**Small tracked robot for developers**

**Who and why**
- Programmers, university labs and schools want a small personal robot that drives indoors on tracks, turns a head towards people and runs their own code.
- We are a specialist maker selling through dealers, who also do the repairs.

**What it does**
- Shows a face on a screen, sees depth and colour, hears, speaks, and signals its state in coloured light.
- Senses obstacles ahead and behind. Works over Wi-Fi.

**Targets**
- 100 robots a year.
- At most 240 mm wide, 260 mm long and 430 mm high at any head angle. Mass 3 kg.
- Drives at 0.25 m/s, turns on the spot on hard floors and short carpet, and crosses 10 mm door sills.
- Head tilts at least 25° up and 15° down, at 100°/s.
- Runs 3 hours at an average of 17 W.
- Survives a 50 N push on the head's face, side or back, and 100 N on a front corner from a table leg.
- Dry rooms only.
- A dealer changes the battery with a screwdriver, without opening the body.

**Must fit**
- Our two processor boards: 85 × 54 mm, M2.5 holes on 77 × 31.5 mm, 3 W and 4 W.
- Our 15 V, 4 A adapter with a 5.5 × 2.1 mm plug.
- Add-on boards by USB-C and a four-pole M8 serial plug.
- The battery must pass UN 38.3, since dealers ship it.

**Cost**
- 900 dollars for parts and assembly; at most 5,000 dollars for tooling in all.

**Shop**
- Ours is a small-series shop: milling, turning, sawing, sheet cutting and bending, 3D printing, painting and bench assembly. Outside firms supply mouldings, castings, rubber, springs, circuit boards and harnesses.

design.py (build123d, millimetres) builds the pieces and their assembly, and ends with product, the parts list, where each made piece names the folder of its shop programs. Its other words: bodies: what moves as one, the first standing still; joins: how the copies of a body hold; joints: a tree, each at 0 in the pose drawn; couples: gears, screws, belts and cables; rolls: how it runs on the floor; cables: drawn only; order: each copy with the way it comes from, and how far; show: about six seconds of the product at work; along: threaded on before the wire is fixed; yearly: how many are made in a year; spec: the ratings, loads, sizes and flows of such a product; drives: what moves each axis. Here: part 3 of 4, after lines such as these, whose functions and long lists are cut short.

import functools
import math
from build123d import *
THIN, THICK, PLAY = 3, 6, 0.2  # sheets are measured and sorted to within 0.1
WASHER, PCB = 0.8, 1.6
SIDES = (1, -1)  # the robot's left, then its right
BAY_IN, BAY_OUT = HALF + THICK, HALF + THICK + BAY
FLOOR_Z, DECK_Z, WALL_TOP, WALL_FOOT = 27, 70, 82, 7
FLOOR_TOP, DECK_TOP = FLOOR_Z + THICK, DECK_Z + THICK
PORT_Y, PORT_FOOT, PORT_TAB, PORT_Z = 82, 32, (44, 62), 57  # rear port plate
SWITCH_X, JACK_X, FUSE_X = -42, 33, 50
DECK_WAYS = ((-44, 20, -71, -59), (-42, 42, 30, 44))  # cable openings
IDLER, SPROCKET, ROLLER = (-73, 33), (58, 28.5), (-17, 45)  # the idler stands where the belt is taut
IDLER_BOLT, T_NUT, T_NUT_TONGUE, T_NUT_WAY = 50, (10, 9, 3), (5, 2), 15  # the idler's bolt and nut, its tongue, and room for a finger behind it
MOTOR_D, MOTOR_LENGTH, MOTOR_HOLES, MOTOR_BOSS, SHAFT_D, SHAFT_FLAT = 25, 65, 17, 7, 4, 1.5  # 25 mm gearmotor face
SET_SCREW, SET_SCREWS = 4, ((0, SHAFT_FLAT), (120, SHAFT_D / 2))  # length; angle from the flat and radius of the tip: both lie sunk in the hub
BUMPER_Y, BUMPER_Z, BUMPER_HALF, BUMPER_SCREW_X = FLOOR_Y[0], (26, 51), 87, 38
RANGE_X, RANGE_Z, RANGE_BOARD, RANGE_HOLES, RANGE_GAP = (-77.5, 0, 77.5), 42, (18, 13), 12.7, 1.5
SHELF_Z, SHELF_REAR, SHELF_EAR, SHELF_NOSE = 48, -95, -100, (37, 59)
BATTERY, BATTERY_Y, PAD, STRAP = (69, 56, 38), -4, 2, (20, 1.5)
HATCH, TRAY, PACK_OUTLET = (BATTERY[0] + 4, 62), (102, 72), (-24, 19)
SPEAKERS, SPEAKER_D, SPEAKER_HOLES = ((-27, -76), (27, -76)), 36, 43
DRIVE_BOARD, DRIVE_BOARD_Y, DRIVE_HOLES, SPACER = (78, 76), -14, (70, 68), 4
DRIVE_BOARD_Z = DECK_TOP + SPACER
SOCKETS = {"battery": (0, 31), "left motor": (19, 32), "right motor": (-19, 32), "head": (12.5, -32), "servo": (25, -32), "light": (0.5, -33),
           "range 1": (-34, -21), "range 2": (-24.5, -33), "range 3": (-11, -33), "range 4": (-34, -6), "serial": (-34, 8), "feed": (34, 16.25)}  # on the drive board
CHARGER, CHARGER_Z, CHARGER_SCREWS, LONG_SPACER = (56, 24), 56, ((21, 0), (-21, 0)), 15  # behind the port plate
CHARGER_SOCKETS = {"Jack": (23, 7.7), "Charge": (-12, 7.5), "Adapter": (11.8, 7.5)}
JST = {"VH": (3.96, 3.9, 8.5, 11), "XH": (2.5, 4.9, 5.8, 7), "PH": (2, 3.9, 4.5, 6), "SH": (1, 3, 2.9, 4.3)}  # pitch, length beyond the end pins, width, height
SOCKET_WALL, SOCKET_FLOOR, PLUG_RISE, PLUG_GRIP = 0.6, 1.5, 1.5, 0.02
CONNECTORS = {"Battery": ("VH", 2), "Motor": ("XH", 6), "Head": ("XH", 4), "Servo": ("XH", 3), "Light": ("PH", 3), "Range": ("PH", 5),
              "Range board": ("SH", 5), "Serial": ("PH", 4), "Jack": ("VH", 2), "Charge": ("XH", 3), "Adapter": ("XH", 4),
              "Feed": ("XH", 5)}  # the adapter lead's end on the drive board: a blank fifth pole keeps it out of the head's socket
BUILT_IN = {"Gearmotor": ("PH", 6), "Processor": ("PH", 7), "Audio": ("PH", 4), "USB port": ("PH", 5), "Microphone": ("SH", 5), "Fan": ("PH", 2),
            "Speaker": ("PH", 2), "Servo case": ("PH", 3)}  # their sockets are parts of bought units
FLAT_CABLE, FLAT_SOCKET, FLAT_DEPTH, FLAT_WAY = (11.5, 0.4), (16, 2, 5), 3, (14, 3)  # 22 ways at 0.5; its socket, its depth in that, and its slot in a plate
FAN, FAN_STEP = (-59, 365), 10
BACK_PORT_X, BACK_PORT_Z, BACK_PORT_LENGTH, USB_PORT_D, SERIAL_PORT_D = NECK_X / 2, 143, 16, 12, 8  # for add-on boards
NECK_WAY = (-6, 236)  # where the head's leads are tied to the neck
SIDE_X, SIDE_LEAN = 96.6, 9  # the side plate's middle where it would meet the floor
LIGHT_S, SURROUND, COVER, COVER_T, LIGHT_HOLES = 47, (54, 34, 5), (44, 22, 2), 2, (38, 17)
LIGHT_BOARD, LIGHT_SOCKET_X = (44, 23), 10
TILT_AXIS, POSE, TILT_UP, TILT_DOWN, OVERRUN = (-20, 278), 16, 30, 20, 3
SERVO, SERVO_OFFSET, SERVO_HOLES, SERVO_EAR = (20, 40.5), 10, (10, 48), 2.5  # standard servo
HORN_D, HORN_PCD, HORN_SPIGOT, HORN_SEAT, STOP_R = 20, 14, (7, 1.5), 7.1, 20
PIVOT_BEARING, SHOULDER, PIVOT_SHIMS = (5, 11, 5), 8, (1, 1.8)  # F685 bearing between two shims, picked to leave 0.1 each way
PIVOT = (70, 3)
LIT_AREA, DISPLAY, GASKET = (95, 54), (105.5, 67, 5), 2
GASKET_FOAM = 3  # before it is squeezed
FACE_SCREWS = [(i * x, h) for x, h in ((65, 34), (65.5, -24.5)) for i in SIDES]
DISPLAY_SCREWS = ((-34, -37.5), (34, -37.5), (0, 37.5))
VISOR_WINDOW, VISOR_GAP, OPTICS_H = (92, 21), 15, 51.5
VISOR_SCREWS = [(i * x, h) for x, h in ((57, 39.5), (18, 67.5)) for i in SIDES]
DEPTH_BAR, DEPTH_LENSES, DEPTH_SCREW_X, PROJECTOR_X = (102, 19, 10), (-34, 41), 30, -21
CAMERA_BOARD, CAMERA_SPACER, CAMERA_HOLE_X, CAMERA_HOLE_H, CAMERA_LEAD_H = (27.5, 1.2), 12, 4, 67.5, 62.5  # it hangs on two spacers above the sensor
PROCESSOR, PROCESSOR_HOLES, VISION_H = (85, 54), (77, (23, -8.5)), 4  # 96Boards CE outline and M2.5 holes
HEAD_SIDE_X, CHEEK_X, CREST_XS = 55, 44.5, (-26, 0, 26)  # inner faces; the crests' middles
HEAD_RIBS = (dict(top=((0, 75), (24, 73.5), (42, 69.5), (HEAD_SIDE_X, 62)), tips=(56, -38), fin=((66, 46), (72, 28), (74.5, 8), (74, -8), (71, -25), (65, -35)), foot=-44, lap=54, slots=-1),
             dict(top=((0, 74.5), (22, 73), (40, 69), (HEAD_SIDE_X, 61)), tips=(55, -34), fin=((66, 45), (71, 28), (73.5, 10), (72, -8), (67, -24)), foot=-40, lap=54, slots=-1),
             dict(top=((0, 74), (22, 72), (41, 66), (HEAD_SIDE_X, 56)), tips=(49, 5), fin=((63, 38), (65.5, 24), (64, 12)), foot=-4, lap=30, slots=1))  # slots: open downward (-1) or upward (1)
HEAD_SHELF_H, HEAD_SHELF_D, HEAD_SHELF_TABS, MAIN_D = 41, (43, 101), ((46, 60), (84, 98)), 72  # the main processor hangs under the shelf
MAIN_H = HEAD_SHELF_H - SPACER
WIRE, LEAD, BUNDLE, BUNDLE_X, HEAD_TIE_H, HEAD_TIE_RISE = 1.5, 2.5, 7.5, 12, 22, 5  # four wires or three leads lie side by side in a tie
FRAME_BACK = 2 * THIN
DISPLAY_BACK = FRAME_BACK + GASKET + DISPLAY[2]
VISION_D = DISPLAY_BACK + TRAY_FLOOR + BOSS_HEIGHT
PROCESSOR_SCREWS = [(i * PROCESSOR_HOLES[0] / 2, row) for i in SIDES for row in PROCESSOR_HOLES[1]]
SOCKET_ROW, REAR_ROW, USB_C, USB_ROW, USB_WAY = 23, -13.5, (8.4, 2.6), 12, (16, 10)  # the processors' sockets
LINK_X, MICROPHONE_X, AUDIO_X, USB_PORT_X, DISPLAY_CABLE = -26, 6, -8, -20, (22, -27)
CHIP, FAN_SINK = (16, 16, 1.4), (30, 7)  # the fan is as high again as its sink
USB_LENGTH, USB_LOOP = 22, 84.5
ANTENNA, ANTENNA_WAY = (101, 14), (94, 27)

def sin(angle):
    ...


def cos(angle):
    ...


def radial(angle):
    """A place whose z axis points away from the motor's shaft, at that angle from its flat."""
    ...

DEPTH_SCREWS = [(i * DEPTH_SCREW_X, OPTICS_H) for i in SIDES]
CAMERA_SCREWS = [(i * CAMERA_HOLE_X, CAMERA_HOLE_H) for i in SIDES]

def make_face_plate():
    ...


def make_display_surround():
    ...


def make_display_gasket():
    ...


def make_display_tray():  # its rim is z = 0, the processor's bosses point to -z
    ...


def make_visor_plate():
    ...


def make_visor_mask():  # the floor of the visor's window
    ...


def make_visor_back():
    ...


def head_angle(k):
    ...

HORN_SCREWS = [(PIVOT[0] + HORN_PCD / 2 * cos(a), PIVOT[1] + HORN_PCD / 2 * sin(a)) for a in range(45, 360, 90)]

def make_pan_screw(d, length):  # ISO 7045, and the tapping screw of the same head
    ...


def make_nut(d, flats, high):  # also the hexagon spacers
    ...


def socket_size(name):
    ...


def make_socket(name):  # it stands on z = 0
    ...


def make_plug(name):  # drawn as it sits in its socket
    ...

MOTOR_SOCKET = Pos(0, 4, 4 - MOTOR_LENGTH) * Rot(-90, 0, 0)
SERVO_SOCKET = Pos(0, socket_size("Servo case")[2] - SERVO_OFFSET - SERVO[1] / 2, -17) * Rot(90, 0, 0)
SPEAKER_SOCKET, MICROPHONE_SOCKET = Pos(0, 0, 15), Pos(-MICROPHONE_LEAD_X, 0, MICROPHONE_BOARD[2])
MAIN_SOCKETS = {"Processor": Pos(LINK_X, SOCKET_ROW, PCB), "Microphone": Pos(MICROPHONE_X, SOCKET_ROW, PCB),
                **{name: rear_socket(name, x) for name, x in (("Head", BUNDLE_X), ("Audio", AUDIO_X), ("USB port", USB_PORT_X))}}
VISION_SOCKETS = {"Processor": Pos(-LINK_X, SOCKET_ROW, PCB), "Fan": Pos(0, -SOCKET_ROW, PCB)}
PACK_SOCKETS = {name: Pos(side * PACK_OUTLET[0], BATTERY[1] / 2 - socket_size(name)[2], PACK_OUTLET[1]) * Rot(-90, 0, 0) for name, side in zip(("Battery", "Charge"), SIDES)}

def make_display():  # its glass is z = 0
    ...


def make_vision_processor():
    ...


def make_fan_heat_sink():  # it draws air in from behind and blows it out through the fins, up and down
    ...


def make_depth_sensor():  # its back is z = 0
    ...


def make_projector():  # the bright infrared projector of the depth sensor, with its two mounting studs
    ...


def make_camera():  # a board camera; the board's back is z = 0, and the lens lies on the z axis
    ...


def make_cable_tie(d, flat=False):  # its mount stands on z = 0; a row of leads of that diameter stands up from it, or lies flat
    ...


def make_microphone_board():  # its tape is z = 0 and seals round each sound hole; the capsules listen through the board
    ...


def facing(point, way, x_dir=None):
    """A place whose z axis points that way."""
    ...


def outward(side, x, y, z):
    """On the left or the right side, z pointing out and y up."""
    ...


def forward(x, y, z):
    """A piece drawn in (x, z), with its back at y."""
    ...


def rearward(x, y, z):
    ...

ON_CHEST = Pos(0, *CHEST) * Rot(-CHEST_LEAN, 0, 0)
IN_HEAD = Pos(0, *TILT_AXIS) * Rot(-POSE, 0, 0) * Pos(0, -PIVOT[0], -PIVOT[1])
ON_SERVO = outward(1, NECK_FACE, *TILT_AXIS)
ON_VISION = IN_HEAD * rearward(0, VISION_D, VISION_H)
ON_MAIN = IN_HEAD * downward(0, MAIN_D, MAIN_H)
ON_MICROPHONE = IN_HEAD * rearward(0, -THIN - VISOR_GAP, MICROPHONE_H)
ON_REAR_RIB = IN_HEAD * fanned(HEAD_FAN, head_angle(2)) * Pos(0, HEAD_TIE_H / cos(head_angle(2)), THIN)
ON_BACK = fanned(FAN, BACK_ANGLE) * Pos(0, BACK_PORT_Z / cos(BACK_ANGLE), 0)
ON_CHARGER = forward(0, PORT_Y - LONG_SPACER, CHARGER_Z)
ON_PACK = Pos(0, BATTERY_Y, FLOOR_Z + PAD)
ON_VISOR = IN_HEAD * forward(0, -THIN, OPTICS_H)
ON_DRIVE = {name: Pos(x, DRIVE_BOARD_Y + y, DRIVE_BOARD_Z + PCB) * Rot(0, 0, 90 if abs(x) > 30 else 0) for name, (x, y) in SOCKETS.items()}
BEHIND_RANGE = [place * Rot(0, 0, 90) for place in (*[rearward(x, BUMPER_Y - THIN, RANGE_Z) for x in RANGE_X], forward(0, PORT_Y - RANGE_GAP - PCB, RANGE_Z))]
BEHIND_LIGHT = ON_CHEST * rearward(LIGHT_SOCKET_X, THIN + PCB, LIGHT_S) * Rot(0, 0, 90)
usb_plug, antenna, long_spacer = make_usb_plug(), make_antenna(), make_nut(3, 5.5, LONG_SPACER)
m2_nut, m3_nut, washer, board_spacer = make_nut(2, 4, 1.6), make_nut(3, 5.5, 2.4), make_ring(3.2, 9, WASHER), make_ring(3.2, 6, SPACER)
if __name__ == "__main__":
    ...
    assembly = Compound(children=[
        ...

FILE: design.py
        ON_REAR_RIB * Pos(-BUNDLE_X, 0, 0) * make_cable_tie(LEAD, flat=True),  # Head lead tie-1
        *[IN_HEAD * outward(s, CHEEK_X + THIN, *ANTENNA) * antenna for s in SIDES],  # Antenna
        # Face and visor
        IN_HEAD * forward(0, THIN, 0) * make_face_plate(),  # Face plate-1
        *[IN_HEAD * forward(x, 0, h) * make_pan_screw(3, 10) for x, h in FACE_SCREWS],  # Face screw
        *[IN_HEAD * rearward(x, FRAME_BACK, h) * m3_nut for x, h in FACE_SCREWS],  # Face nut
        IN_HEAD * forward(0, FRAME_BACK, 0) * make_display_surround(),  # Display surround-1
        IN_HEAD * forward(0, FRAME_BACK + GASKET_FOAM, 0) * make_display_gasket(),  # Display gasket-1
        IN_HEAD * forward(0, FRAME_BACK + GASKET, 0) * make_display(),  # Display-1
        IN_HEAD * forward(0, FRAME_BACK, 0) * make_display_tray(),  # Display tray-1
        *[IN_HEAD * forward(x, 0, h) * make_pan_screw(2.9, 13) for x, h in DISPLAY_SCREWS],  # Display screw
        ON_VISION * make_vision_processor(),  # Vision processor-1
        ON_VISION * Pos(0, 0, PCB + CHIP[2]) * make_fan_heat_sink(),  # Fan heat sink-1
        *[ON_VISION * Pos(*p, PCB) * make_pan_screw(2.2, 8) for p in PROCESSOR_SCREWS],  # Vision processor screw
        IN_HEAD * forward(0, 0, 0) * make_visor_back(),  # Visor back-1
        IN_HEAD * forward(0, -THIN - VISOR_GAP, 0) * make_visor_mask(),  # Visor mask-1
        IN_HEAD * forward(0, -2 * THIN - VISOR_GAP, 0) * make_visor_plate(),  # Visor plate-1
        ON_MICROPHONE * make_microphone_board(),  # Microphone board-1
        *[IN_HEAD * forward(x, -THIN, h) * make_nut(3, 5.5, VISOR_GAP) for x, h in VISOR_SCREWS],  # Visor spacer
        *[IN_HEAD * rearward(x, THIN, h) * make_pan_screw(3, 12) for x, h in VISOR_SCREWS],  # Visor screw
        *[IN_HEAD * forward(x, -3 * THIN - VISOR_GAP, h) * make_pan_screw(3, 12) for x, h in VISOR_SCREWS],  # Visor screw
        ON_VISOR * make_depth_sensor(),  # Depth sensor-1
        ON_VISOR * Pos(PROJECTOR_X, 0, DEPTH_BAR[2]) * make_projector(),  # Depth projector-1
        *[IN_HEAD * rearward(x, 0, h) * make_pan_screw(3, 8) for x, h in DEPTH_SCREWS],  # Depth sensor screw
        ON_VISOR * Pos(0, 0, CAMERA_SPACER) * make_camera(),  # Camera-1
        *[IN_HEAD * forward(x, -THIN, h) * make_nut(2, 4, CAMERA_SPACER) for x, h in CAMERA_SCREWS],  # Camera spacer

        *[IN_HEAD * rearward(x, 0, h) * make_pan_screw(2, 6) for x, h in CAMERA_SCREWS],  # Camera screw
        *[IN_HEAD * forward(x, -THIN - CAMERA_SPACER - CAMERA_BOARD[1], h) * make_pan_screw(2, 6) for x, h in CAMERA_SCREWS],  # Camera screw
        ON_VISOR * facing((-DEPTH_BAR[0] / 2, -1, DEPTH_BAR[2] / 2), (-1, 0, 0), (0, 1, 0)) * usb_plug,  # USB plug-1
        ON_VISION * facing((PROCESSOR[0] / 2, USB_ROW, PCB + 3), (1, 0, 0), (0, 1, 0)) * usb_plug,  # USB plug-2
        # Connectors
        ON_DRIVE["battery"] * make_socket("Battery"),  # Battery socket-1
        *[ON_DRIVE[f"{name} motor"] * make_socket("Motor") for name in ("left", "right")],  # Motor socket
        ON_DRIVE["head"] * make_socket("Head"),  # Head socket-1
        ON_DRIVE["servo"] * make_socket("Servo"),  # Servo socket-1
        ON_DRIVE["light"] * make_socket("Light"),  # Light socket-1
        *[ON_DRIVE[f"range {k}"] * make_socket("Range") for k in range(1, 5)],  # Range socket
        ON_DRIVE["serial"] * make_socket("Serial"),  # Serial socket-1
        ON_CHARGER * Pos(*CHARGER_SOCKETS["Jack"], PCB) * make_socket("Jack"),  # Jack socket-1
        ON_CHARGER * Pos(*CHARGER_SOCKETS["Charge"], PCB) * make_socket("Charge"),  # Charge socket-1
        ON_CHARGER * Pos(*CHARGER_SOCKETS["Adapter"], PCB) * make_socket("Adapter"),  # Adapter socket-1
        ON_DRIVE["feed"] * make_socket("Feed"),  # Feed socket-1
        *[place * make_socket("Range board") for place in BEHIND_RANGE],  # Range board socket
        BEHIND_LIGHT * make_socket("Light"),  # Light socket-2
        ON_DRIVE["battery"] * make_plug("Battery"),  # Battery plug-1
        ON_PACK * PACK_SOCKETS["Battery"] * make_plug("Battery"),  # Battery plug-2
        ON_CHARGER * Pos(*CHARGER_SOCKETS["Jack"], PCB) * make_plug("Jack"),  # Jack plug-1
        *[place * make_plug("Charge") for place in (ON_CHARGER * Pos(*CHARGER_SOCKETS["Charge"], PCB), ON_PACK * PACK_SOCKETS["Charge"])],  # Charge plug
        ON_CHARGER * Pos(*CHARGER_SOCKETS["Adapter"], PCB) * make_plug("Adapter"),  # Adapter plug-1
        ON_DRIVE["feed"] * make_plug("Feed"),  # Feed plug-1
        *[ON_DRIVE[f"{name} motor"] * make_plug("Motor") for name in ("left", "right")],  # Motor plug
        *[place * make_plug("Head") for place in (ON_DRIVE["head"], ON_MAIN * MAIN_SOCKETS["Head"])],  # Head plug
        ON_DRIVE["serial"] * make_plug("Serial"),  # Serial plug-1
        ON_DRIVE["servo"] * make_plug("Servo"),  # Servo plug-1
        ON_DRIVE["light"] * make_plug("Light"),  # Light plug-1
        *[ON_DRIVE[f"range {k}"] * make_plug("Range") for k in range(1, 5)],  # Range plug
        *[place * make_plug("Range board") for place in BEHIND_RANGE],  # Range board plug
        BEHIND_LIGHT * make_plug("Light"),  # Light plug-2
        *[outward(s, BAY_IN, *SPROCKET) * MOTOR_SOCKET * make_plug("Gearmotor") for s in SIDES],  # Gearmotor plug
        ON_SERVO * SERVO_SOCKET * make_plug("Servo case"),  # Servo case plug-1
        *[Pos(*p, FLOOR_TOP) * SPEAKER_SOCKET * make_plug("Speaker") for p in SPEAKERS],  # Speaker plug
        *[place * make_plug("Processor") for place in (ON_MAIN * MAIN_SOCKETS["Processor"], ON_VISION * VISION_SOCKETS["Processor"])],  # Processor plug
        *[place * make_plug("Microphone") for place in (ON_MAIN * MAIN_SOCKETS["Microphone"], ON_MICROPHONE * MICROPHONE_SOCKET)],  # Microphone plug
        ON_MAIN * MAIN_SOCKETS["Audio"] * make_plug("Audio"),  # Audio plug-1
        ON_MAIN * MAIN_SOCKETS["USB port"] * make_plug("USB port"),  # USB port plug-1
        ON_VISION * VISION_SOCKETS["Fan"] * make_plug("Fan"),  # Fan plug-1
    ])


def copies(name, first, last=None):
    """The names of copies first to last of a piece, or 1 to first."""
    return [f"{name}-{k}" for k in (range(first, last + 1) if last else range(1, first + 1))]


def made(name, material="acrylic", finish="#101012 plastic", **more):
    return {name: {"folder": name.lower().replace(" ", "_"), "material": material, "finish": finish, **more}}


def bought(what, *names, **more):
    return {name: {"bought": what, **more} for name in names}


def thread(d, pitch, start, end, male=False):
    return {"male": male, "d": d, "pitch": pitch, "from": list(start), "to": list(end)}


def put(names, way=None, travel=30, **more):
    names = [names] if isinstance(names, str) else names
    return {"put": names, **({"from": list(way), "travel": travel} if way else {}), **more}


def turn(place, way):
    """A direction given in that place, in the robot's frame."""
    return tuple(round(v, 5) for v in (place * Pos(*way)).position - place.position)


def on_base(*points, place=Location()):
    return [("base", (place * Pos(*p)).position) for p in points]


def on_head(*points):
    return [("head", (IN_HEAD * Pos(*p)).position) for p in points]


def cable(d, colour, corners):
    """A cable that rounds each corner of its way as widely as the runs beside it allow."""
    points, last = [p for _, p in corners], len(corners) - 1
    runs = [b - a for a, b in zip(points, points[1:])]
    through = [(corners[0][0], points[0], runs[0])]
    for k in range(1, last):
        reach = min(runs[k - 1].length / (1 if k == 1 else 2), runs[k].length / (1 if k == last - 1 else 2))
        through += [(corners[k][0], points[k] + run.normalized() * step, run) for run, step in ((runs[k - 1], -reach), (runs[k], reach))]
    through.append((corners[-1][0], points[-1], runs[-1]))
    apart = through[:1] + [b for a, b in zip(through, through[1:]) if (b[1] - a[1]).length > 0.5]
    return {"d": d, "finish": f"{colour} plastic", "through": [[body, [round(v, 2) for v in p], [round(v, 3) for v in way.normalized()]] for body, p, way in apart]}


BLACK_PLATES = ("Deck", "Floor", "Inner track plate", "Outer track plate", "Port plate", "Bumper shelf", "Bumper plate", "Bumper filler", "Bumper strip", "Range spacer", "Battery tray",
                "Left neck plate", "Middle neck plate", "Right neck plate", "Long rib", "Front cross rib", "Middle cross rib", "Rear cross rib", "Back plate", "Side plate",
                "Chest plate", "Chest cleat", "Servo cleat", "Light cover", "Face frame", "Left cheek", "Right cheek", "Crest", "Front head rib", "Middle head rib", "Rear head rib",
                "Head side", "Head shelf", "Face plate", "Display surround", "Visor back", "Visor mask", "Visor plate")
CEMENTED = ("Left neck plate", "Middle neck plate", "Right neck plate", "Long rib", "Front cross rib", "Middle cross rib", "Rear cross rib", "Back plate", "Side plate", "Chest cleat",
            "Servo cleat", "Face frame", "Left cheek", "Right cheek", "Crest", "Front head rib", "Middle head rib", "Rear head rib", "Head side", "Head shelf")  # these are annealed
DARK, BRIGHT = {"finish": "blackened steel"}, {"finish": "stainless steel"}
ALUMINIUM = ("aluminium 6061-T6", "aluminium")
GEARMOTOR = "DC gear motor 25 mm 12 V 62:1 130 rpm, 1 N m at 2.2 A stall, two Hall channels"
SERVO_NAME = "standard metal-gear servo with plug-in lead, 5 V 1.3 N m, 2 A stall"
DEPTH_NAME = "infrared depth sensor module, USB, 5 V 2 W"
PIVOT_BEARING_NAME = "flanged ball bearing F685ZZ 5 x 11 x 5"

# Screws in metal threads and plain nuts are bought with a nylon locking patch, since liquid thread lock crazes acrylic.
# M3 screws that clamp acrylic are drawn 0.1 N m past the patch's running torque: 170 N, and 10 MPa at most on the sheet.
pieces = {
    **{k: v for name in BLACK_PLATES for k, v in made(name).items()},
    **made("Light surround", finish="white plastic"),
    **made("Battery pad", "foam", "black foam"), **made("Hatch pad", "foam", "black foam"), **made("Display gasket", "foam", "black foam"), **made("Range gasket", "foam", "black foam"),
    **made("Motor plate", "aluminium 5052-H32", "aluminium"),
    **made("Chassis nut", "stainless steel 304", "stainless steel"), **made("Rib nut", "stainless steel 304", "stainless steel"),
    **made("Sprocket", "PA12", "black plastic"), **made("Display tray", "PA12", "black plastic"),
    **made("Idler", "acetal (POM)", "black plastic"), **made("Roller", "acetal (POM)", "black plastic"), **made("Road wheel", "acetal (POM)", "black plastic"),
    **made("Hub", *ALUMINIUM), **made("Track standoff", *ALUMINIUM), **made("Neck tie", ALUMINIUM[0], "black anodised aluminium"), **made("Pivot block", *ALUMINIUM),
    **made("Axle sleeve", *ALUMINIUM), **made("Roller axle", "stainless steel 303", "stainless steel"), **made("Road wheel axle", "stainless steel 303", "stainless steel"),
    **made("Idler axle", "stainless steel 303", "stainless steel"), **made("Sprocket stub", "stainless steel 303", "stainless steel"),
    **made("Drive board", "FR4", "green"), **made("Range board", "FR4", "green"), **made("Light board", "FR4", "green"), **made("Charger board", "FR4", "green"),
    **bought("endless moulded rubber track, 25 wide, 43 lugs at 10.5, natural rubber 60 Shore A on one middle ply of nylon fabric", "Track", material="rubber", finish="black rubber"),
    **bought("ISO7045 M2x6", "Camera screw"), **bought("ISO7045 M2x8", "Rear range screw"), **bought("ISO7045 M2x12", "Strip screw", "Light screw"),
    **bought("ISO7045 M3x8", "Speaker screw", "Depth sensor screw", "Charger screw"),
    **bought("ISO7045 M3x10", "Tray screw", "Chest screw", "Face screw", **DARK),
    **bought("ISO7045 M3x12", "Bumper screw", "Drive board screw", "Visor screw", **DARK), **bought("ISO7045 M2.5x12", "Main processor screw"),
    **bought("ISO7380 M3x16", "Chassis screw", "Rib screw", finish="zinc steel"),  # low heads, which the tracks' inner edges pass
    **bought("ISO7380 M3x6", "Motor screw", "Horn screw"), **bought("ISO7380 M3x8", "Spline screw"), **bought("ISO7380 M3x10", "Tie screw", **BRIGHT),
    **bought("ISO7380 M3x14", "Motor plate screw"), **bought("ISO10511 M3", "Motor plate nut"),
    **bought("ISO7380 M3x12", "Inner plate screw", "Outer plate screw", "Tension screw", "Servo screw", **BRIGHT),
    **bought("ISO7380 M3x12", "Road wheel screw", **DARK),
    **bought("long button head socket screw M3 x 50, A2", "Idler bolt", material="stainless steel 304", threads=[thread(3, 0.5, (0, 0, 0), (0, 0, -IDLER_BOLT), True)], **BRIGHT),
    **bought("ISO7380 M4x10", "Pivot block screw"), **bought("ISO4026 M3x4", "Set screw"), **bought("ISO4026 M3x16", "Tie stud"),
    **bought("TAPPING 2.9x13", "Display screw", **DARK), **bought("TAPPING 2.2x8", "Vision processor screw"),
    **bought("ISO4032 M2", "Rear range nut", "Light nut"),
    **bought("ISO4032 M3", "Face nut"),
    **bought("large washer ISO 7093, 3.2 x 9 x 0.8", "Tension washer", material="steel", **DARK),
    **bought("T-slot nut M3 for a 5 mm slot", "Idler nut", material="steel", finish="zinc steel", threads=[thread(3, 0.5, (0, 0, -T_NUT_TONGUE[1]), (0, 0, T_NUT[2]))]),
    **bought("shim ring 5.1 x 6.8 x 1", "Inner pivot shim", material="steel", finish="steel"), **bought("shim ring 5.1 x 6.8 x 1.8", "Outer pivot shim", material="steel", finish="steel"),
    **bought("BEARING 686", "Wheel bearing inner ring", "Wheel bearing outer ring"),
    **bought(PIVOT_BEARING_NAME, "Pivot bearing inner ring", "Pivot bearing outer ring", material="steel", finish="steel"),
    **bought("shoulder screw 5 x 8, M4", "Shoulder screw", material="steel", finish="stainless steel", threads=[thread(4, 0.7, (0, 0, -SHOULDER), (0, 0, -SHOULDER - 7), True)]),
    **bought("locating pin 5 x 5 with M4 shank and hexagon socket", "Stop pin", material="steel", finish="stainless steel", threads=[thread(4, 0.7, (0, 0, 0), (0, 0, -7), True)]),
    **bought("nylon spacer 3.2 x 6 x 4", "Board spacer", material="PA6", finish="white plastic"),
    **bought("hexagon spacer M3 x 15, tapped through", "Visor spacer", material="aluminium", finish="dark grey paint", threads=[thread(3, 0.5, (0, 0, 0), (0, 0, VISOR_GAP))]),
    **bought("hexagon spacer M3 x 15, tapped through", "Charger spacer", material="aluminium", finish="dark grey paint", threads=[thread(3, 0.5, (0, 0, 0), (0, 0, LONG_SPACER))]),
    **bought(GEARMOTOR, "Gearmotor", finish="steel", grams=98, threads=[thread(3, 0.5, (i * MOTOR_HOLES / 2, 0, 0), (i * MOTOR_HOLES / 2, 0, -6)) for i in SIDES]),
    **bought(GEARMOTOR, "Gearmotor shaft", material="steel", finish="steel", grams=2),
    **bought(SERVO_NAME, "Servo", finish="black plastic", grams=56),
    **bought(SERVO_NAME, "Servo output", material="brass", finish="brass", grams=3, threads=[thread(3, 0.5, (0, 0, 16.5), (0, 0, 11))]),
    **bought("servo horn, aluminium disc with spigot, 25-tooth spline", "Servo horn", material="aluminium", finish="aluminium",
             threads=[thread(3, 0.5, (u - PIVOT[0], v - PIVOT[1], 18), (u - PIVOT[0], v - PIVOT[1], 15)) for u, v in HORN_SCREWS]),
    **bought("lithium-ion battery pack 3S2P 11.1 V 5.2 Ah with protection board, and thermistor on its charging socket", "Battery", finish="black plastic", grams=300),
    **bought("hook-and-loop strap 20 x 250", "Battery strap", material="fabric", finish="black fabric", flexible=True, grams=4),
    **bought("speaker 36 mm 8 ohm 1 W", "Speaker", finish="blackened steel", grams=18),
    **bought("SWITCH rocker", "Main switch"), **bought("JACK 5.5x2.1", "Charging jack"),
    **bought("LED 3 mm red, 2 V 6 mA, on a nylon spacer", "Charging lamp", finish="red plastic", grams=0.3),
    **bought("LED 3 mm green, 2 V 6 mA, on a nylon spacer", "Full lamp", finish="green plastic", grams=0.3),
    **bought("panel nut M8x1", "Jack nut", "Serial port nut", material="brass", finish="nickel", threads=[thread(8, 1, (0, 0, 0), (0, 0, 2))]),
    **bought("panel fuse holder 5 x 20 with 7.5 A fuse", "Fuse holder", finish="black plastic", grams=7, threads=[thread(12, 1, (0, 0, 0), (0, 0, -12), True)]),
    **bought("panel nut M12x1", "Fuse holder nut", "USB port nut", material="PA6", finish="black plastic", threads=[thread(12, 1, (0, 0, 0), (0, 0, 3))]),
    **bought("panel socket USB-C with lead, M12", "USB port", finish="black plastic", grams=6, threads=[thread(USB_PORT_D, 1, (0, 0, 0), (0, 0, -10), True)]),
    **bought("panel socket M8, 4 poles, with lead", "Serial port", finish="black plastic", grams=5, threads=[thread(SERIAL_PORT_D, 1, (0, 0, 0), (0, 0, -10), True)]),
    **bought("TFT display module 4.3 inch 480 x 272, MIPI DSI on 22 ways, 5 V 1 W", "Display", finish="#343a44 plastic", grams=55),
    **bought("processor board Snapdragon 410, 85 x 54, 8 to 18 V 3 W, with audio amplifier", "Main processor", material="FR4", finish="#1d3a2a plastic", grams=40),
    **bought("processor board Snapdragon 820, 85 x 54, 8 to 18 V 4 W", "Vision processor", material="FR4", finish="#1d3a2a plastic", grams=45),
    **bought("adhesive heat sink 24 x 24 x 7", "Heat sink", material="aluminium", finish="aluminium"),
    **bought("adhesive heat sink 30 x 30 x 14 with fan 5 V 0.5 W, 6 K/W", "Fan heat sink", material="aluminium", finish="black anodised aluminium", grams=14),
    **bought(DEPTH_NAME, "Depth sensor", finish="#18181a plastic", grams=42, threads=[thread(3, 0.5, (x, 0, 0), (x, 0, 7)) for x, _ in DEPTH_SCREWS]),
    **bought(DEPTH_NAME, "Depth projector", finish="aluminium", grams=4),
    **bought("colour board camera 13 MP, MIPI CSI on 22 ways, 3.3 V 0.5 W", "Camera", finish="#2c2c30 plastic", grams=3),
    **bought("hexagon spacer M2 x 12, tapped through", "Camera spacer", material="brass", finish="nickel", threads=[thread(2, 0.4, (0, 0, 0), (0, 0, CAMERA_SPACER))]),
    **bought("USB-C plug of a 150 mm lead", "USB plug", finish="black plastic", grams=3),
    **{f"{name} {half}": {"bought": f"JST {series} {half}, {pins} pins, keyed", "material": "PA6", "finish": "white plastic"}
       for name, (series, pins) in (CONNECTORS | BUILT_IN).items() for half in ("socket", "plug") if half == "plug" or name in CONNECTORS},
    **bought("releasable cable tie 2.5 on an adhesive mount 13 x 13", "Cable tie", "Lead tie", "Head cable tie", "Head lead tie", material="PA6", finish="black plastic"),
    **bought("linear array of three bottom-port microphones, board 80 x 7 on foam tape", "Microphone board", material="FR4", finish="#1d3a2a plastic", grams=3),
    **bought("adhesive Wi-Fi antenna", "Antenna", finish="black plastic", grams=1),
}

NECK_PLATES = ["Left neck plate-1", "Middle neck plate-1", "Right neck plate-1"]
CROSS_RIBS = ["Front cross rib-1", "Middle cross rib-1", "Rear cross rib-1"]
HEAD_RIB_COPIES = ["Front head rib-1", "Middle head rib-1", "Rear head rib-1"]
CHEEKS = ["Left cheek-1", "Right cheek-1"]
MAIN_PLUGS = ["Processor plug-1", "Microphone plug-1", "Head plug-2", "Audio plug-1", "USB port plug-1"]
CHARGER_PLUGS, LAMP_COPIES = ["Jack plug-1", "Charge plug-1", "Adapter plug-1"], ["Charging lamp-1", "Full lamp-1"]
ON_CHARGER_BOARD = [plug.replace("plug", "socket") for plug in CHARGER_PLUGS]
FLOOR_NUTS, DECK_NUTS = ([f"Chassis nut-{k}" for k in numbers] for numbers in ((1, 2, 5, 6, 9, 10), (3, 4, 7, 8)))
HEAD_COPIES = [*CHEEKS, *HEAD_RIB_COPIES, "Face frame-1", *copies("Crest", 3), *copies("Head side", 2), "Head shelf-1", "Main processor-1", "Heat sink-1", "Fan heat sink-1",
               *copies("Board spacer", 5, 8), *copies("Main processor screw", 4), "Head cable tie-1", "Head lead tie-1", *copies("Antenna", 2), "Microphone board-1",
               "Face plate-1", *copies("Face screw", 4), *copies("Face nut", 4), "Display surround-1", "Display gasket-1", "Display-1", "Display tray-1", *copies("Display screw", 3),
               "Vision processor-1", *copies("Vision processor screw", 4), "Visor back-1", "Visor mask-1", "Visor plate-1", *copies("Visor spacer", 4), *copies("Visor screw", 8),
               "Depth sensor-1", "Depth projector-1", *copies("Depth sensor screw", 2), "Camera-1", *copies("Camera spacer", 2), *copies("Camera screw", 4), *copies("USB plug", 2),
               *MAIN_PLUGS, "Processor plug-2", "Microphone plug-2", "Fan plug-1", "Servo output-1", "Servo horn-1", "Spline screw-1", *copies("Horn screw", 4), "Pivot bearing outer ring-1"]
TRACKS = (("left", 1, 1), ("right", 2, -1))  # name, copy number, side
ENDS = ("front", "rear")
UP, DOWN, FRONT, REAR, LEFT, RIGHT = (0, 0, 1), (0, 0, -1), (0, -1, 0), (0, 1, 0), (1, 0, 0), (-1, 0, 0)
HEAD_UP, HEAD_DOWN, HEAD_FRONT, HEAD_REAR = (turn(IN_HEAD, way) for way in (UP, DOWN, FRONT, REAR))
BACK_IN, BACK_OUT, OFF_REAR_RIB = turn(ON_BACK, UP), turn(ON_BACK, DOWN), turn(ON_REAR_RIB, UP)
REAR_RIB_FOOT = [round(v, 1) for v in (ON_REAR_RIB * Pos(BUNDLE_X, -HEAD_TIE_H / cos(head_angle(2)), -THIN)).position]
CHEST_UP, CHEST_FRONT, CHEST_REAR = (turn(ON_CHEST, way) for way in (UP, FRONT, REAR))


def share(name, count, k):
    """The left (1) or right (2) side's copies of a piece that has so many a side."""
    return copies(name, count * (k - 1) + 1, count * k)


def on_drive_board(half):
    """The sockets of the drive board, or their plugs."""
    return [copy for name, count in (("Battery", 1), ("Motor", 2), ("Head", 1), ("Servo", 1), ("Light", 1), ("Range", 4), ("Serial", 1), ("Feed", 1)) for copy in copies(f"{name} {half}", count)]


def bearing(k):
    return [f"Wheel bearing inner ring-{k}", f"Wheel bearing outer ring-{k}"]


def track_module(name, k, side):
    """The inner track plate with its motor, wheels and standoffs; the idler and the outer plate that follow it."""
    out, inside = (side, 0, 0), (-side, 0, 0)
    return [
        {"group": f"{name} idler", "steps": [put(f"Idler-{k}"), put(bearing(3 * k - 2), inside, 10), put(f"Idler axle-{k}", out, 35), put(bearing(3 * k - 1), out, 15),
                                             put(f"Axle sleeve-{2 * k - 1}", inside, 8), put(f"Axle sleeve-{2 * k}", out, 8)]},
        {"group": f"{name} sprocket", "steps": [put(f"Sprocket-{k}"), put(f"Hub-{k}", inside, 20), put(bearing(3 * k), out, 10)]},
        # The stub's screw is left slack until the outer plate is on, so that the stub centres itself in the sprocket's bearing.
        # A thin 8 mm spanner then goes in between belt and plate and holds the stub.
        {"group": f"{name} cover", "steps": [put(f"Outer track plate-{k}"), put(f"Sprocket stub-{k}", inside, 10), put(f"Outer plate screw-{3 * k}", out, 15)]},
        {"group": f"{name} motor", "steps": [put([f"Gearmotor-{k}", f"Gearmotor shaft-{k}"]), put(f"Motor plate-{k}", out, 15), put(share("Motor screw", 2, k), out, 10)]},
        {"group": f"{name} drive", "steps": [
            put(f"Inner track plate-{k}"), put(f"@{name} motor", out, 80), put(share("Motor plate screw", 4, k), out, 15), put(share("Motor plate nut", 4, k), inside, 8),
            put(f"Gearmotor plug-{k}", UP, 10), put(f"@{name} sprocket", out, 20),
            *[put(screw, turn(outward(side, 0, 0, 0) * radial(angle), UP), 25) for screw, (angle, _) in zip(share("Set screw", 2, k), SET_SCREWS)],
            put([*share("Track standoff", 2, k), *share("Road wheel axle", 2, k), f"Roller axle-{k}"], out, 10),
            put([*share("Inner plate screw", 2, k), *share("Road wheel screw", 4, k)[:2]], inside, 15), put(f"Tension washer-{3 * k - 2}", inside, 5),
            put(f"Tension screw-{2 * k - 1}", inside, 15), put([f"Roller-{k}", *share("Road wheel", 2, k)], out, 35)]},
    ]


def track_fitting(name, k, side):
    """The endless belt is laid round the loose idler and over the other wheels from the side; "wound" is"""
    out = (side, 0, 0)
    return [put(f"@{name} idler", out, 10), put(f"Track-{k}", in_place="wound"), put(f"@{name} cover", out, 15),
            put([*share("Outer plate screw", 3, k)[:2], *share("Road wheel screw", 4, k)[2:]], out, 15), put(share("Tension washer", 3, k)[1:], out, 5),
            put(f"Idler nut-{k}", path=[[-side * 4, 0, 0], [0, 0, -40]]), put([f"Tension screw-{2 * k}", f"Idler bolt-{k}"], out, 55)]


order = [
    {"group": "drive board", "steps": [put("Drive board-1"), put(on_drive_board("socket"), UP, 10)]},
    {"group": "back", "steps": [put("Back plate-1"), put(["USB port-1", "Serial port-1"], BACK_OUT, 20), put(["USB port nut-1", "Serial port nut-1"], BACK_IN, 20)]},
    {"group": "lattice", "steps": [
        put("Front cross rib-1"), put("Middle neck plate-1", UP, 120), put(copies("Tie stud", 3), LEFT, 20), put(copies("Neck tie", 3), LEFT, 15), put(copies("Neck tie", 4, 6), RIGHT, 15),
        put("Servo cleat-1", LEFT, 10), put(["Left neck plate-1", "Right neck plate-1", *copies("Long rib", 2)], UP, 120), put(copies("Tie screw", 3), LEFT, 12), put(copies("Tie screw", 4, 6), RIGHT, 12),
        put("Middle cross rib-1", (0, sin(FAN_STEP), -cos(FAN_STEP)), 120), put("Rear cross rib-1", (0, sin(2 * FAN_STEP), -cos(2 * FAN_STEP)), 135),
        put("@back", BACK_OUT, 25), put("Chest cleat-1", CHEST_FRONT, 15), put(copies("Rib nut", 4), LEFT, 8),
        put(["Cable tie-1", "Lead tie-1"], REAR, 40),
        *[put(f"Side plate-{k}", path=[[side * 8 * cos(SIDE_LEAN), 0, 8 * sin(SIDE_LEAN)], [side * 30, 0, 0]]) for _, k, side in TRACKS]]},
    {"group": "charger", "steps": [put("Charger board-1"), put(ON_CHARGER_BOARD, FRONT, 10), put(LAMP_COPIES, REAR, 10)]},
    {"group": "port plate", "steps": [
        put("Port plate-1"), put(["Main switch-1", "Charging jack-1", "Fuse holder-1"], REAR, 35), put(["Jack nut-1", "Fuse holder nut-1"], FRONT, 30),
        put("Range spacer-1", FRONT, 10), put("Range board-4", FRONT, 10), put(copies("Rear range screw", 2), REAR, 10), put(copies("Rear range nut", 2), FRONT, 6),
        put("Range board socket-4", FRONT, 10), put("Range board plug-4", FRONT, 10), put(copies("Charger spacer", 2), FRONT, 10), put(copies("Charger screw", 2), REAR, 10),
        put("@charger", FRONT, 25), put(copies("Charger screw", 3, 4), FRONT, 10), put(CHARGER_PLUGS, FRONT, 10)]},
    {"group": "floor", "steps": [
        put("Floor-1"), put("Hatch pad-1", RIGHT, 10), put("Hatch pad-2", LEFT, 10), put(copies("Speaker", 2), UP, 10), put(copies("Speaker screw", 4), UP, 12),
        put(copies("Speaker plug", 2), UP, 10), put(FLOOR_NUTS, UP, 10)]},
    *[group for track_side in TRACKS for group in track_module(*track_side)],
    {"group": "bumper", "steps": [
        put("Bumper strip-1"), put("Bumper filler-1", REAR, 10), put(copies("Range gasket", 3), REAR, 10), put(copies("Range board", 3), REAR, 10), put(copies("Range board socket", 3), REAR, 10),
        put("Bumper plate-1", REAR, 10), put(copies("Strip screw", 6), REAR, 15), put(copies("Range board plug", 3), REAR, 10)]},
    {"group": "chest", "steps": [
        put("Chest plate-1"), put("Light surround-1", CHEST_FRONT, 10), put("Light cover-1", CHEST_FRONT, 10), put(copies("Light screw", 4), CHEST_FRONT, 15),
        put("Light board-1", CHEST_REAR, 10), put("Light socket-2", CHEST_REAR, 10), put(copies("Light nut", 4), CHEST_REAR, 6), put("Light plug-2", CHEST_REAR, 10)]},
    # The pack is plugged in below the hatch, on the slack of its leads.
    {"group": "battery", "steps": [put("Battery tray-1"), put("Battery pad-1", UP, 10), put("Battery-1", UP, 10), put("Battery strap-1", in_place="threaded"),
                                   put(["Battery plug-2", "Charge plug-2"], REAR, 15)]},
    {"group": "cheeks", "steps": [
        put("Head shelf-1"), put("Left cheek-1", LEFT, 10), put("Right cheek-1", RIGHT, 10), put("Antenna-1", LEFT, 10), put("Antenna-2", RIGHT, 10)]},
    {"group": "main processor", "steps": [put("Main processor-1"), put("Heat sink-1", HEAD_DOWN, 10), put(MAIN_PLUGS[:2], HEAD_DOWN, 10)]},
    # The electronics go in through the head's open underside, once its cement has cured.
    {"group": "head", "steps": [
        put("Face frame-1"), put("@cheeks", HEAD_REAR, 15), put(copies("Crest", 3), HEAD_REAR, 6),
        *[put(rib, turn(IN_HEAD * Rot(head_angle(k), 0, 0), (0, 0, -HEAD_RIBS[k]["slots"])), 135) for k, rib in enumerate(HEAD_RIB_COPIES)],
        put("Head side-1", LEFT, 25), put("Head side-2", RIGHT, 25),
        put(["Head cable tie-1", "Head lead tie-1"], path=[[8 * v for v in OFF_REAR_RIB], [80 * v for v in HEAD_DOWN]]),
        put(copies("Board spacer", 5, 8), HEAD_DOWN, 95), put("@main processor", HEAD_DOWN, 95), put(copies("Main processor screw", 4), HEAD_DOWN, 95),
        put(MAIN_PLUGS[2:], path=[[8 * v for v in HEAD_REAR], [90 * v for v in HEAD_DOWN]])]},
    {"group": "pivot", "steps": [put("Shoulder screw-1"), put("Outer pivot shim-1", LEFT, 18), put(["Pivot bearing inner ring-1", "Pivot bearing outer ring-1"], LEFT, 18),
                                 put("Inner pivot shim-1", LEFT, 18)]},
    {"group": "visor", "steps": [
        put("Visor back-1"), put(["Depth sensor-1", "Depth projector-1"], HEAD_FRONT, 10), put(copies("Depth sensor screw", 2), HEAD_REAR, 10),
        put(copies("Camera spacer", 2), HEAD_FRONT, 15), put(copies("Camera screw", 2), HEAD_REAR, 10), put("Camera-1", HEAD_FRONT, 15), put(copies("Camera screw", 3, 4), HEAD_FRONT, 10)]},
    {"group": "mask", "steps": [put("Visor mask-1"), put("Microphone board-1", HEAD_REAR, 10), put("Microphone plug-2", HEAD_REAR, 10)]},
    {"group": "face", "steps": [
        put("Face plate-1"), put("Display surround-1", HEAD_REAR, 10), put("Display gasket-1", HEAD_REAR, 10), put("Display-1", HEAD_REAR, 10), put("Display tray-1", HEAD_REAR, 15),
        put(copies("Display screw", 3), HEAD_FRONT, 15), put("Vision processor-1", HEAD_REAR, 10), put("Fan heat sink-1", HEAD_REAR, 10), put(copies("Vision processor screw", 4), HEAD_REAR, 10),
        put(["Processor plug-2", "Fan plug-1"], HEAD_REAR, 15), put("@visor", HEAD_FRONT, 10), put(copies("Visor spacer", 4), HEAD_FRONT, 10), put(copies("Visor screw", 4), HEAD_REAR, 15),
        put("@mask", HEAD_FRONT, 15), put("Visor plate-1", HEAD_FRONT, 10), put(copies("Visor screw", 5, 8), HEAD_FRONT, 15)]},
    put("Deck-1"), put(DECK_NUTS, UP, 10), put(copies("Board spacer", 4), UP, 10), put("@drive board", UP, 10), put(copies("Drive board screw", 4), UP, 15),
    put("@left drive", LEFT, 80), put(["@floor"], RIGHT, 140), put(share("Chassis screw", 4, 1), LEFT, 45),
    # The power harness comes wired to the port plate; its plugs go up through the deck's openings.
    put("Bumper shelf-1", RIGHT, 160), put("@port plate", RIGHT, 140), put("@right drive", RIGHT, 80), put(share("Chassis screw", 4, 2), RIGHT, 45), put(on_drive_board("plug"), UP, 15),
    *[step for track_side in TRACKS for step in track_fitting(*track_side)],
    put("@lattice", UP, 40), put(copies("Rib screw", 4), DOWN, 80),
    put("@bumper", FRONT, 15), put(copies("Bumper screw", 2), FRONT, 20),
    put("@chest", path=[[5 * v for v in CHEST_UP], [30 * v for v in CHEST_FRONT]]), put(copies("Chest screw", 2), CHEST_FRONT, 15),
    put("Pivot block-1", RIGHT, 10), put(copies("Pivot block screw", 2), LEFT, 60),
    put(["Servo-1", "Servo output-1"], LEFT, 35), put(copies("Servo screw", 4), LEFT, 20), put("Servo horn-1", LEFT, 10), put("Servo case plug-1", path=[[0, 0, -10], [0, -30, 0]]),
    # The head comes down beside the horn and is pushed onto its spigot.
    put("@head", path=[[HORN_SPIGOT[1] + PLAY, 0, 0], [90 * v for v in HEAD_UP]]), put([*copies("Horn screw", 4), "Spline screw-1"], LEFT, 25),
    put("@pivot", RIGHT, 30), put("Stop pin-1", RIGHT, 30),
    put("@face", HEAD_FRONT, 40), put(copies("Face screw", 4), HEAD_FRONT, 15), *[put(copies("Face nut", 4)[k - 1::2], path=[[6 * v for v in HEAD_REAR], [side * 25, 0, 0]]) for _, k, side in TRACKS], put(copies("USB plug", 2), RIGHT, 30),
    put("@battery", DOWN, 50), put(copies("Tray screw", 4), DOWN, 12),
]


def rise(socket, top, pin=0, along=0):
    """From a plug on the drive board straight up; the wire lies off its middle by pin in x, or by along in y."""
    x, y = SOCKETS[socket]
    plug = socket_size(next(name for name in CONNECTORS if name.lower() in socket))[2] + PLUG_RISE
    return on_base(*[(x + pin, DRIVE_BOARD_Y + y + along, z) for z in (DRIVE_BOARD_Z + PCB + plug, top)])


def drop(socket, top, pin=0, along=0):
    return rise(socket, top, pin, along)[::-1]


def torso_loop(x):
    """Slack over the drive board: with its four screws out, the torso lifts far enough for a hand to reach the plugs."""
    return on_base((x, -30, 97), (x, 6, 97), (x, 4, 150), (x, NECK_WAY[0], 175))


def over_tilt(x, name, pin):
    """Up the neck, past the tilt axis in a service loop, through the tie on the rear rib, and into a rear socket of the main processor."""
    plug = [(ON_MAIN * MAIN_SOCKETS[name] * Pos(pin, 0, socket_size(name)[2] + PLUG_RISE + run)).position for run in (18, 0)]
    tie = [(ON_REAR_RIB * Pos(x, along, HEAD_TIE_RISE)).position for along in (-24, 6)]
    return on_base((x, NECK_WAY[0], 200), (x, NECK_WAY[0], 271), (x, 12, 271)) + on_head((x, 111, -13)) + [("head", point) for point in tie + plug]


def from_charger(name, pin, run):
    """Straight out of a plug on the charger board."""
    x, y = CHARGER_SOCKETS[name]
    return on_base(*[(x + pin, y, PCB + socket_size(name)[2] + PLUG_RISE + out) for out in (0, run)], place=ON_CHARGER)


PLUG_TOP, SMALL_PLUG_TOP = JST["PH"][3] + PLUG_RISE, JST["SH"][3] + PLUG_RISE
MAIN_FACE, VISION_FACE, MAIN_FRONT = MAIN_H - PCB, VISION_D + PCB, MAIN_D - SOCKET_ROW
USB_ENDS = (-THIN - DEPTH_BAR[2] / 2, OPTICS_H - 1), (VISION_D + PCB + 3, VISION_H + USB_ROW)
NECK_WIRES, NECK_LEADS = [BUNDLE_X + x for x in (-3, -1, 1, 3)], [-BUNDLE_X + k * LEAD for k in (1, 0, -1)]
FRONT_WAY, REAR_WAY = (sum(way[2:]) / 2 for way in DECK_WAYS)
PACK_Y, PACK_Z = BATTERY_Y + BATTERY[1] / 2 + PLUG_RISE, FLOOR_Z + PAD + PACK_OUTLET[1]
FUSE_SIDE, SLEEVE = FUSE_X - 4.5, (66, BUMPER_Y - 1, SHELF_Z + THIN + 2.5)
SERVO_END, MOTOR_PLUG_Z = TILT_AXIS[1] - SERVO_OFFSET - SERVO[1] / 2 - PLUG_RISE, SPROCKET[1] + 4 + PLUG_TOP

# Supply rails
#   11.1 V, 7.5 A: battery, fuse, main switch, drive board J1. It feeds both bridges and, through a diode, the system rail.
#   15 V, 4 A: charging jack and a 4 A fuse on the charger board. It feeds the charger and drive board J12, each behind a blocking diode, so the jack is dead without its adapter.
#   System rail, 8.6 to 15 V, 3 A: from the adapter while that is in, else from the pack. It feeds the 5 V converter and, through a 2 A resettable fuse and J4, the two processors (1 A).
#   The adapter's branch is on only while the main switch is, so that switch cuts every drive.
#   5 V, 3 A: step-down converter on the drive board, for the servo (2 A stalled) and the chest light (0.12 A).
#   3.3 V, 0.8 A: regulator on the drive board, for its controller, inertial sensor, both encoders, the four rangefinders and the serial port.
#   12.6 V, 1.5 A: charger board, through a 3 A fuse to the pack's charging socket; a third wire reads the pack's thermistor. All of it goes into the cells, so the charge ends.
# Drivers and inputs
#   Track motors (2 A stalled) and their Hall encoders: two H-bridges with a driver for every gate, and timer inputs, J2 and J3, a six-core lead each.
#   The controller reads each motor's current and opens its bridge after half a second of stall; its watchdog opens both when commands cease.
#   Charger: "charging" and "full" light a lamp each and go to J12 with the adapter's feed, four wires in a plug of five poles. While the adapter is in, the controller keeps both bridges open.
#   Tilt servo: pulse output, switched 5 V and a shunt in its return, J5, three wires. Over 1.2 A for half a second the controller backs the head off;
#   if the current stays for another half second it opens the switch, as a reset and the watchdog do.
#   Chest light: data output pulled up to 5 V, J6, three wires.
#   Rangefinders: I2C bus and a shutdown line each, J7 to J10, five cores each. Serial port on the back: J11, four cores.
#   Main processor: power and serial line from J4. It drives the speakers (two cores each) and the display (22-way flat cable),
#   and takes the microphones (five cores), the antennas (U.FL) and the USB port on the back (shielded, four cores).
#   Vision processor: power (two wires) and USB 2.0 (a shielded pair) from the main processor, on one seven-pole lead.
#   It takes the camera (22-way flat cable) and the depth sensor's USB lead, and feeds its fan (two wires).
cables = [
    cable(3, "red", on_base((PACK_OUTLET[0] + 2, PACK_Y, PACK_Z), (PACK_OUTLET[0] + 2, 36, PACK_Z), (-6, 30, 62), (42, 32, 64), (42, -8, 64), (56, -8, 51), (56, 24, 51),
                            (FUSE_X, 42, PORT_Z), (FUSE_X, PORT_Y + THIN - 28, PORT_Z))),
    cable(3, "red", on_base((FUSE_SIDE, 61, PORT_Z), (38, 61, PORT_Z), (38, 44, 66), (SWITCH_X + 3.5, 44, 66), (SWITCH_X + 3.5, 58, PORT_Z), (SWITCH_X + 3.5, PORT_Y - 14, PORT_Z))),

    cable(3, "#e8502a", on_base((SWITCH_X - 3.5, PORT_Y - 14, PORT_Z), (SWITCH_X - 3.5, 0, PORT_Z), (-41, FRONT_WAY, PORT_Z), (-41, FRONT_WAY, 100), (-38, FRONT_WAY, 146), (-36, -25, 128), (-2, -4, 116))
          + drop("battery", 112, -2)),
    cable(3, "black", on_base((PACK_OUTLET[0] - 2, PACK_Y, PACK_Z), (PACK_OUTLET[0] - 2, 40, PACK_Z), (-55, 40, PACK_Z), (-55, 5, 40), (-41, -20, 42), (-37, FRONT_WAY, 53), (-36, FRONT_WAY, 128),
                              (-30, -25, 123), (2, -8, 124)) + drop("battery", 116, 2)),
    *[cable(2, colour, on_base((JACK_X + k, PORT_Y - 10, PORT_Z), (JACK_X + k, 50 - k, PORT_Z), (CHARGER_SOCKETS["Jack"][0] - k, 48 - k, PORT_Z)) + from_charger("Jack", -k, 5 + k)[::-1])
      for k, colour in ((2, "red"), (-2, "black"))],
    *[cable(1.5, colour, from_charger("Charge", k, 8) + on_base((-10 + k, 49, 54 + k), (46 + k, 47, 45 + k), (46 + k, 10, 40 + k), (38, 10 + k, 47 + k), (38, 36 - k, PACK_Z + k),
                                                                (k - PACK_OUTLET[0], 36 - k, PACK_Z), (k - PACK_OUTLET[0], PACK_Y, PACK_Z)))
      for k, colour in ((-2.5, "red"), (0, "white"), (2.5, "black"))],
    # The adapter's lead has its slack in a loop behind the chest.
    *[cable(WIRE, colour, from_charger("Adapter", 2.5 * k, 6) + on_base((15 + 2.5 * k, 43, 57), (24 + 2.5 * k, REAR_WAY, 57), (28 + 2 * k, REAR_WAY, 84), (33 + 2 * k, REAR_WAY - 4, 122),
                                                                       (33 + 2 * k, -62, 138), (33 + 2 * k, -62, 112 + 2 * k)) + drop("feed", 112 + 2 * k, along=2.5 * (k - 0.5)))
      for k, colour in ((-1.5, "white"), (-0.5, "#c02848"), (0.5, "red"), (1.5, "black"))],
    # Drives
    *[cable(3, "black", on_base((side * 7, SPROCKET[0], MOTOR_PLUG_Z), (side * 7, SPROCKET[0], 46), (side * 5, REAR_WAY, 46), (side * 10, REAR_WAY, 76), (side * 19, REAR_WAY, 106)) + drop(f"{name} motor", 106))
      for name, _, side in TRACKS],
    *[cable(1.3, colour, rise("servo", 124, 2.5 * k) + on_base((22 + 2 * k, -32, 124), (21 + 2 * k, -30, 98), (21 + 2 * k, -4, 98), (6 + 1.4 * k, -12, 135),
                                                              (6 + 1.4 * k, -12, 215), (9.5, TILT_AXIS[0] + 2 * k, 230), (9.5, TILT_AXIS[0] + 2 * k, SERVO_END)))
      for k, colour in ((-1, "#d89030"), (0, "red"), (1, "#5a3020"))],
    # Through the neck
    *[cable(WIRE, colour, rise("head", 127, 2.5 * k) + on_base((x, -32, 127)) + torso_loop(x) + over_tilt(x, "Head", -2.5 * k))
      for k, x, colour in zip((-1.5, -0.5, 0.5, 1.5), NECK_WIRES, ("red", "black", "#3a4650", "#c02848"))],
    *[cable(LEAD, "black", on_base((*speaker, FLOOR_TOP + PLUG_TOP), place=SPEAKER_SOCKET) + on_base((*speaker, 65), (x, FRONT_WAY, 65), (x, FRONT_WAY, 122), (neck, -34, 122))
            + torso_loop(neck) + over_tilt(neck, "Audio", pin)) for speaker, x, neck, pin in zip(SPEAKERS, (-13, 9), NECK_LEADS[1::-1], (2, -2))],  # speakers
    cable(LEAD, "black", on_base(*[(-BACK_PORT_X, 0, BACK_PORT_LENGTH + run) for run in (0, 15)], place=ON_BACK) + on_base((-18, 12, 132), (NECK_LEADS[2] - 1, NECK_WAY[0], 165))
          + over_tilt(NECK_LEADS[2], "USB port", 0)),
    cable(LEAD, "black", on_base(*[(BACK_PORT_X, 0, BACK_PORT_LENGTH + run) for run in (0, 25)], place=ON_BACK) + on_base((6, 22, 126), (-34, 22, 122)) + drop("serial", 112)),
    # Rangefinders and light; at each end of the sleeve three of the five cores are drawn
    cable(4.5, "black", on_base((-SLEEVE[0], *SLEEVE[1:]), SLEEVE)),
    *[cable(1, colour, on_base((side * RANGE_X[2], BUMPER_Y + 2, RANGE_Z - k), (side * (RANGE_X[2] + k / 2), BUMPER_Y + 11 + k, RANGE_Z - k), (side * (RANGE_X[2] + k / 2), BUMPER_Y + 11 + k, SLEEVE[2] + 1 + k),
                               (side * (SLEEVE[0] + 3), SLEEVE[1], SLEEVE[2] + k), (side * (SLEEVE[0] - 4), SLEEVE[1], SLEEVE[2] + k)))
      for side in SIDES for k, colour in ((-1.2, "red"), (0, "white"), (1.2, "#208060"))],
    *[cable(2.5, "black", on_base((start, *SLEEVE[1:]), (x, *SLEEVE[1:]), (x, -100, 55), (x, FRONT_WAY, 55), (x, FRONT_WAY, top)) + drop(socket, top))
      for socket, start, x, top in (("range 1", -22, -32, 108), ("range 3", 13, 3, 112))],
    cable(2.5, "black", on_base((0, BUMPER_Y + 2, RANGE_Z), (0, -90, RANGE_Z), (-14, -82, 55), (-24.5, FRONT_WAY, 58), (-24.5, FRONT_WAY, 102)) + drop("range 2", 102)),
    cable(2.5, "black", on_base((0, PORT_Y - 8, RANGE_Z), (0, 68, RANGE_Z), (-32, 68, RANGE_Z), (-33, 48, 54), (-34, REAR_WAY, 56), (-34, REAR_WAY, 100), (-40, -6, 104)) + drop("range 4", 100)),
    *[cable(1, colour, on_base((LIGHT_SOCKET_X, THIN + PCB + PLUG_TOP, LIGHT_S + 2 * k), (LIGHT_SOCKET_X + 3 + 1.5 * k, 24, LIGHT_S + 2 * k), place=ON_CHEST)
            + on_base((16 + 1.5 * k, -79, 83), (16 + 1.5 * k, -60, 83), (14 + 1.5 * k, -58, 104 - 1.5 * k)) + drop("light", 104 - 1.5 * k, 2 * k))
      for k, colour in ((-1, "red"), (0, "black"), (1, "white"))],
    # Inside the head but for the USB lead
    cable(3.5, "black", on_head((-DEPTH_BAR[0] / 2 - USB_LENGTH, *USB_ENDS[0]), (-USB_LOOP, *USB_ENDS[0]), (-USB_LOOP, *USB_ENDS[1]), (-PROCESSOR[0] / 2 - USB_LENGTH, *USB_ENDS[1]))),
    cable(FLAT_CABLE[1], "#c08030", on_head(*[(DISPLAY_CABLE[0], d, h) for d, h in (
        (DISPLAY_BACK + FLAT_SOCKET[2] - FLAT_DEPTH, DISPLAY_CABLE[1]), (24, DISPLAY_CABLE[1]), (26, -38), (34, -38), (34, MAIN_FACE - FLAT_SOCKET[1] / 2),
        *[(MAIN_D - PROCESSOR[1] / 2 + run, MAIN_FACE - FLAT_SOCKET[1] / 2) for run in (0, FLAT_DEPTH)])])),
    cable(FLAT_CABLE[1], "#c08030", on_head((0, FLAT_SOCKET[2] - FLAT_DEPTH - THIN - CAMERA_SPACER, CAMERA_LEAD_H), (0, 0, CAMERA_LEAD_H), (0, 0, OPTICS_H), (0, VISION_FACE + FLAT_SOCKET[1] / 2, OPTICS_H),
                                            *[(0, VISION_FACE + FLAT_SOCKET[1] / 2, VISION_H + PROCESSOR[1] / 2 - run) for run in (0, FLAT_DEPTH)])),
    *[cable(d, colour, on_head((LINK_X + pin, VISION_FACE + PLUG_TOP, VISION_H + SOCKET_ROW), (LINK_X + pin, 36, VISION_H + SOCKET_ROW), (LINK_X - 9 + pin, 31, -10), (LINK_X - 9 + pin, 46, -10),
                               (LINK_X + pin, MAIN_FRONT, 18), (LINK_X + pin, MAIN_FRONT, MAIN_FACE - PLUG_TOP)))
      for d, pin, colour in ((WIRE, -5, "red"), (WIRE, -2, "black"), (LEAD, 3, "grey"))],
    *[cable(1, colour, on_head((8 + k, VISION_FACE + CHIP[2] + 1.5 * FAN_SINK[1], VISION_H - FAN_SINK[0] / 2), (8 + k, 35, VISION_H - SOCKET_ROW - 2 * k), (k, 37, VISION_H - SOCKET_ROW - k),
                               (k, VISION_FACE + PLUG_TOP, VISION_H - SOCKET_ROW))) for k, colour in ((-1, "red"), (1, "black"))],
    cable(LEAD, "black", [("head", (ON_MICROPHONE * MICROPHONE_SOCKET * Pos(0, 0, SMALL_PLUG_TOP + run)).position) for run in (0, 30)]
          + on_head((10, 30, 37), (MICROPHONE_X, 38, 22), (MICROPHONE_X, MAIN_FRONT, 21), (MICROPHONE_X, MAIN_FRONT, MAIN_FACE - SMALL_PLUG_TOP))),
    *[cable(1.1, "grey", on_head((side * (CHEEK_X + THIN + 1.4), ANTENNA_WAY[0], ANTENNA[1] + 3), (side * (CHEEK_X + THIN + 4), *ANTENNA_WAY), (side * CHEEK_X, *ANTENNA_WAY), (side * 36, *ANTENNA_WAY), (side * 36, ANTENNA_WAY[0], MAIN_FACE)))
      for side in SIDES],
]

product = {
    "name": "Misty I tracked personal robot",
    "yearly": 100,
    "pieces": pieces,
    "bodies": {"base": ["Deck-1"], "head": HEAD_COPIES,
               **{f"{name} sprocket": [f"Sprocket-{k}", f"Hub-{k}", *share("Set screw", 2, k), f"Gearmotor shaft-{k}", f"Wheel bearing outer ring-{3 * k}"] for name, k, _ in TRACKS},
               **{f"{name} idler": [f"Idler-{k}", *copies("Wheel bearing outer ring", 3 * k - 2, 3 * k - 1)] for name, k, _ in TRACKS},
               **{f"{name} roller": [f"Roller-{k}"] for name, k, _ in TRACKS},
               **{f"{name} {end} road wheel": [wheel] for name, k, _ in TRACKS for end, wheel in zip(ENDS, share("Road wheel", 2, k))}},
    "joins": [
        # The lattices are joined with gap-filling acrylic cement where their plates cross. Every cemented plate is annealed after it is cut and drilled.
        *[[plate, rib, "glue"] for plate in (*NECK_PLATES, *copies("Long rib", 2)) for rib in (*CROSS_RIBS, "Back plate-1")],
        *[[plate, rib, "glue"] for plate in copies("Side plate", 2) for rib in CROSS_RIBS],
        *[[plate, "Chest cleat-1", "glue"] for plate in NECK_PLATES],
        *[[plate, rib, "glue"] for plate in (*CHEEKS, *copies("Crest", 3), *copies("Head side", 2)) for rib in ("Face frame-1", *HEAD_RIB_COPIES)],
        *[[plate, "Head shelf-1", "glue"] for plate in CHEEKS],
        ["Servo cleat-1", "Left neck plate-1", "glue"],
        # A drop of epoxy under its lugs keeps each nut plate in its slot when the screw is out.
        *[[nut, plate, "glue"] for nuts, plate in ((FLOOR_NUTS, "Floor-1"), (DECK_NUTS, "Deck-1"), (copies("Rib nut", 2), "Long rib-1"), (copies("Rib nut", 3, 4), "Long rib-2")) for nut in nuts],
        # These come with their own adhesive backing.
        *[[tie, "Middle neck plate-1", "glue"] for tie in ("Cable tie-1", "Lead tie-1")], *[[tie, "Rear head rib-1", "glue"] for tie in ("Head cable tie-1", "Head lead tie-1")],
        ["Antenna-1", "Left cheek-1", "glue"], ["Antenna-2", "Right cheek-1", "glue"], ["Microphone board-1", "Visor mask-1", "glue"],
        ["Heat sink-1", "Main processor-1", "glue"], ["Fan heat sink-1", "Vision processor-1", "glue"],
        ["Battery pad-1", "Battery tray-1", "glue"], *[[pad, "Floor-1", "glue"] for pad in copies("Hatch pad", 2)],
        ["Battery strap-1", "Battery-1", "tie"],  # a hook-and-loop strap drawn tight round pack and tray
        ["Main switch-1", "Port plate-1", "snap"],  # the switch's own barbs are left undrawn
        *[[socket, "Drive board-1", "solder"] for socket in on_drive_board("socket")], ["Light socket-2", "Light board-1", "solder"],
        *[[f"Range board socket-{k}", f"Range board-{k}", "solder"] for k in range(1, 5)], *[[part, "Charger board-1", "solder"] for part in (*ON_CHARGER_BOARD, *LAMP_COPIES)],
        # Plugs are held by their contacts and detents, and pull out by hand
        ["Battery plug-2", "Battery-1", "press"], ["Charge plug-2", "Battery-1", "press"], ["USB plug-1", "Depth sensor-1", "press"], ["USB plug-2", "Vision processor-1", "press"],
        *[[plug, plug.replace("plug", "socket"), "press"] for plug in (*on_drive_board("plug"), *copies("Range board plug", 4), "Light plug-2", *CHARGER_PLUGS)],
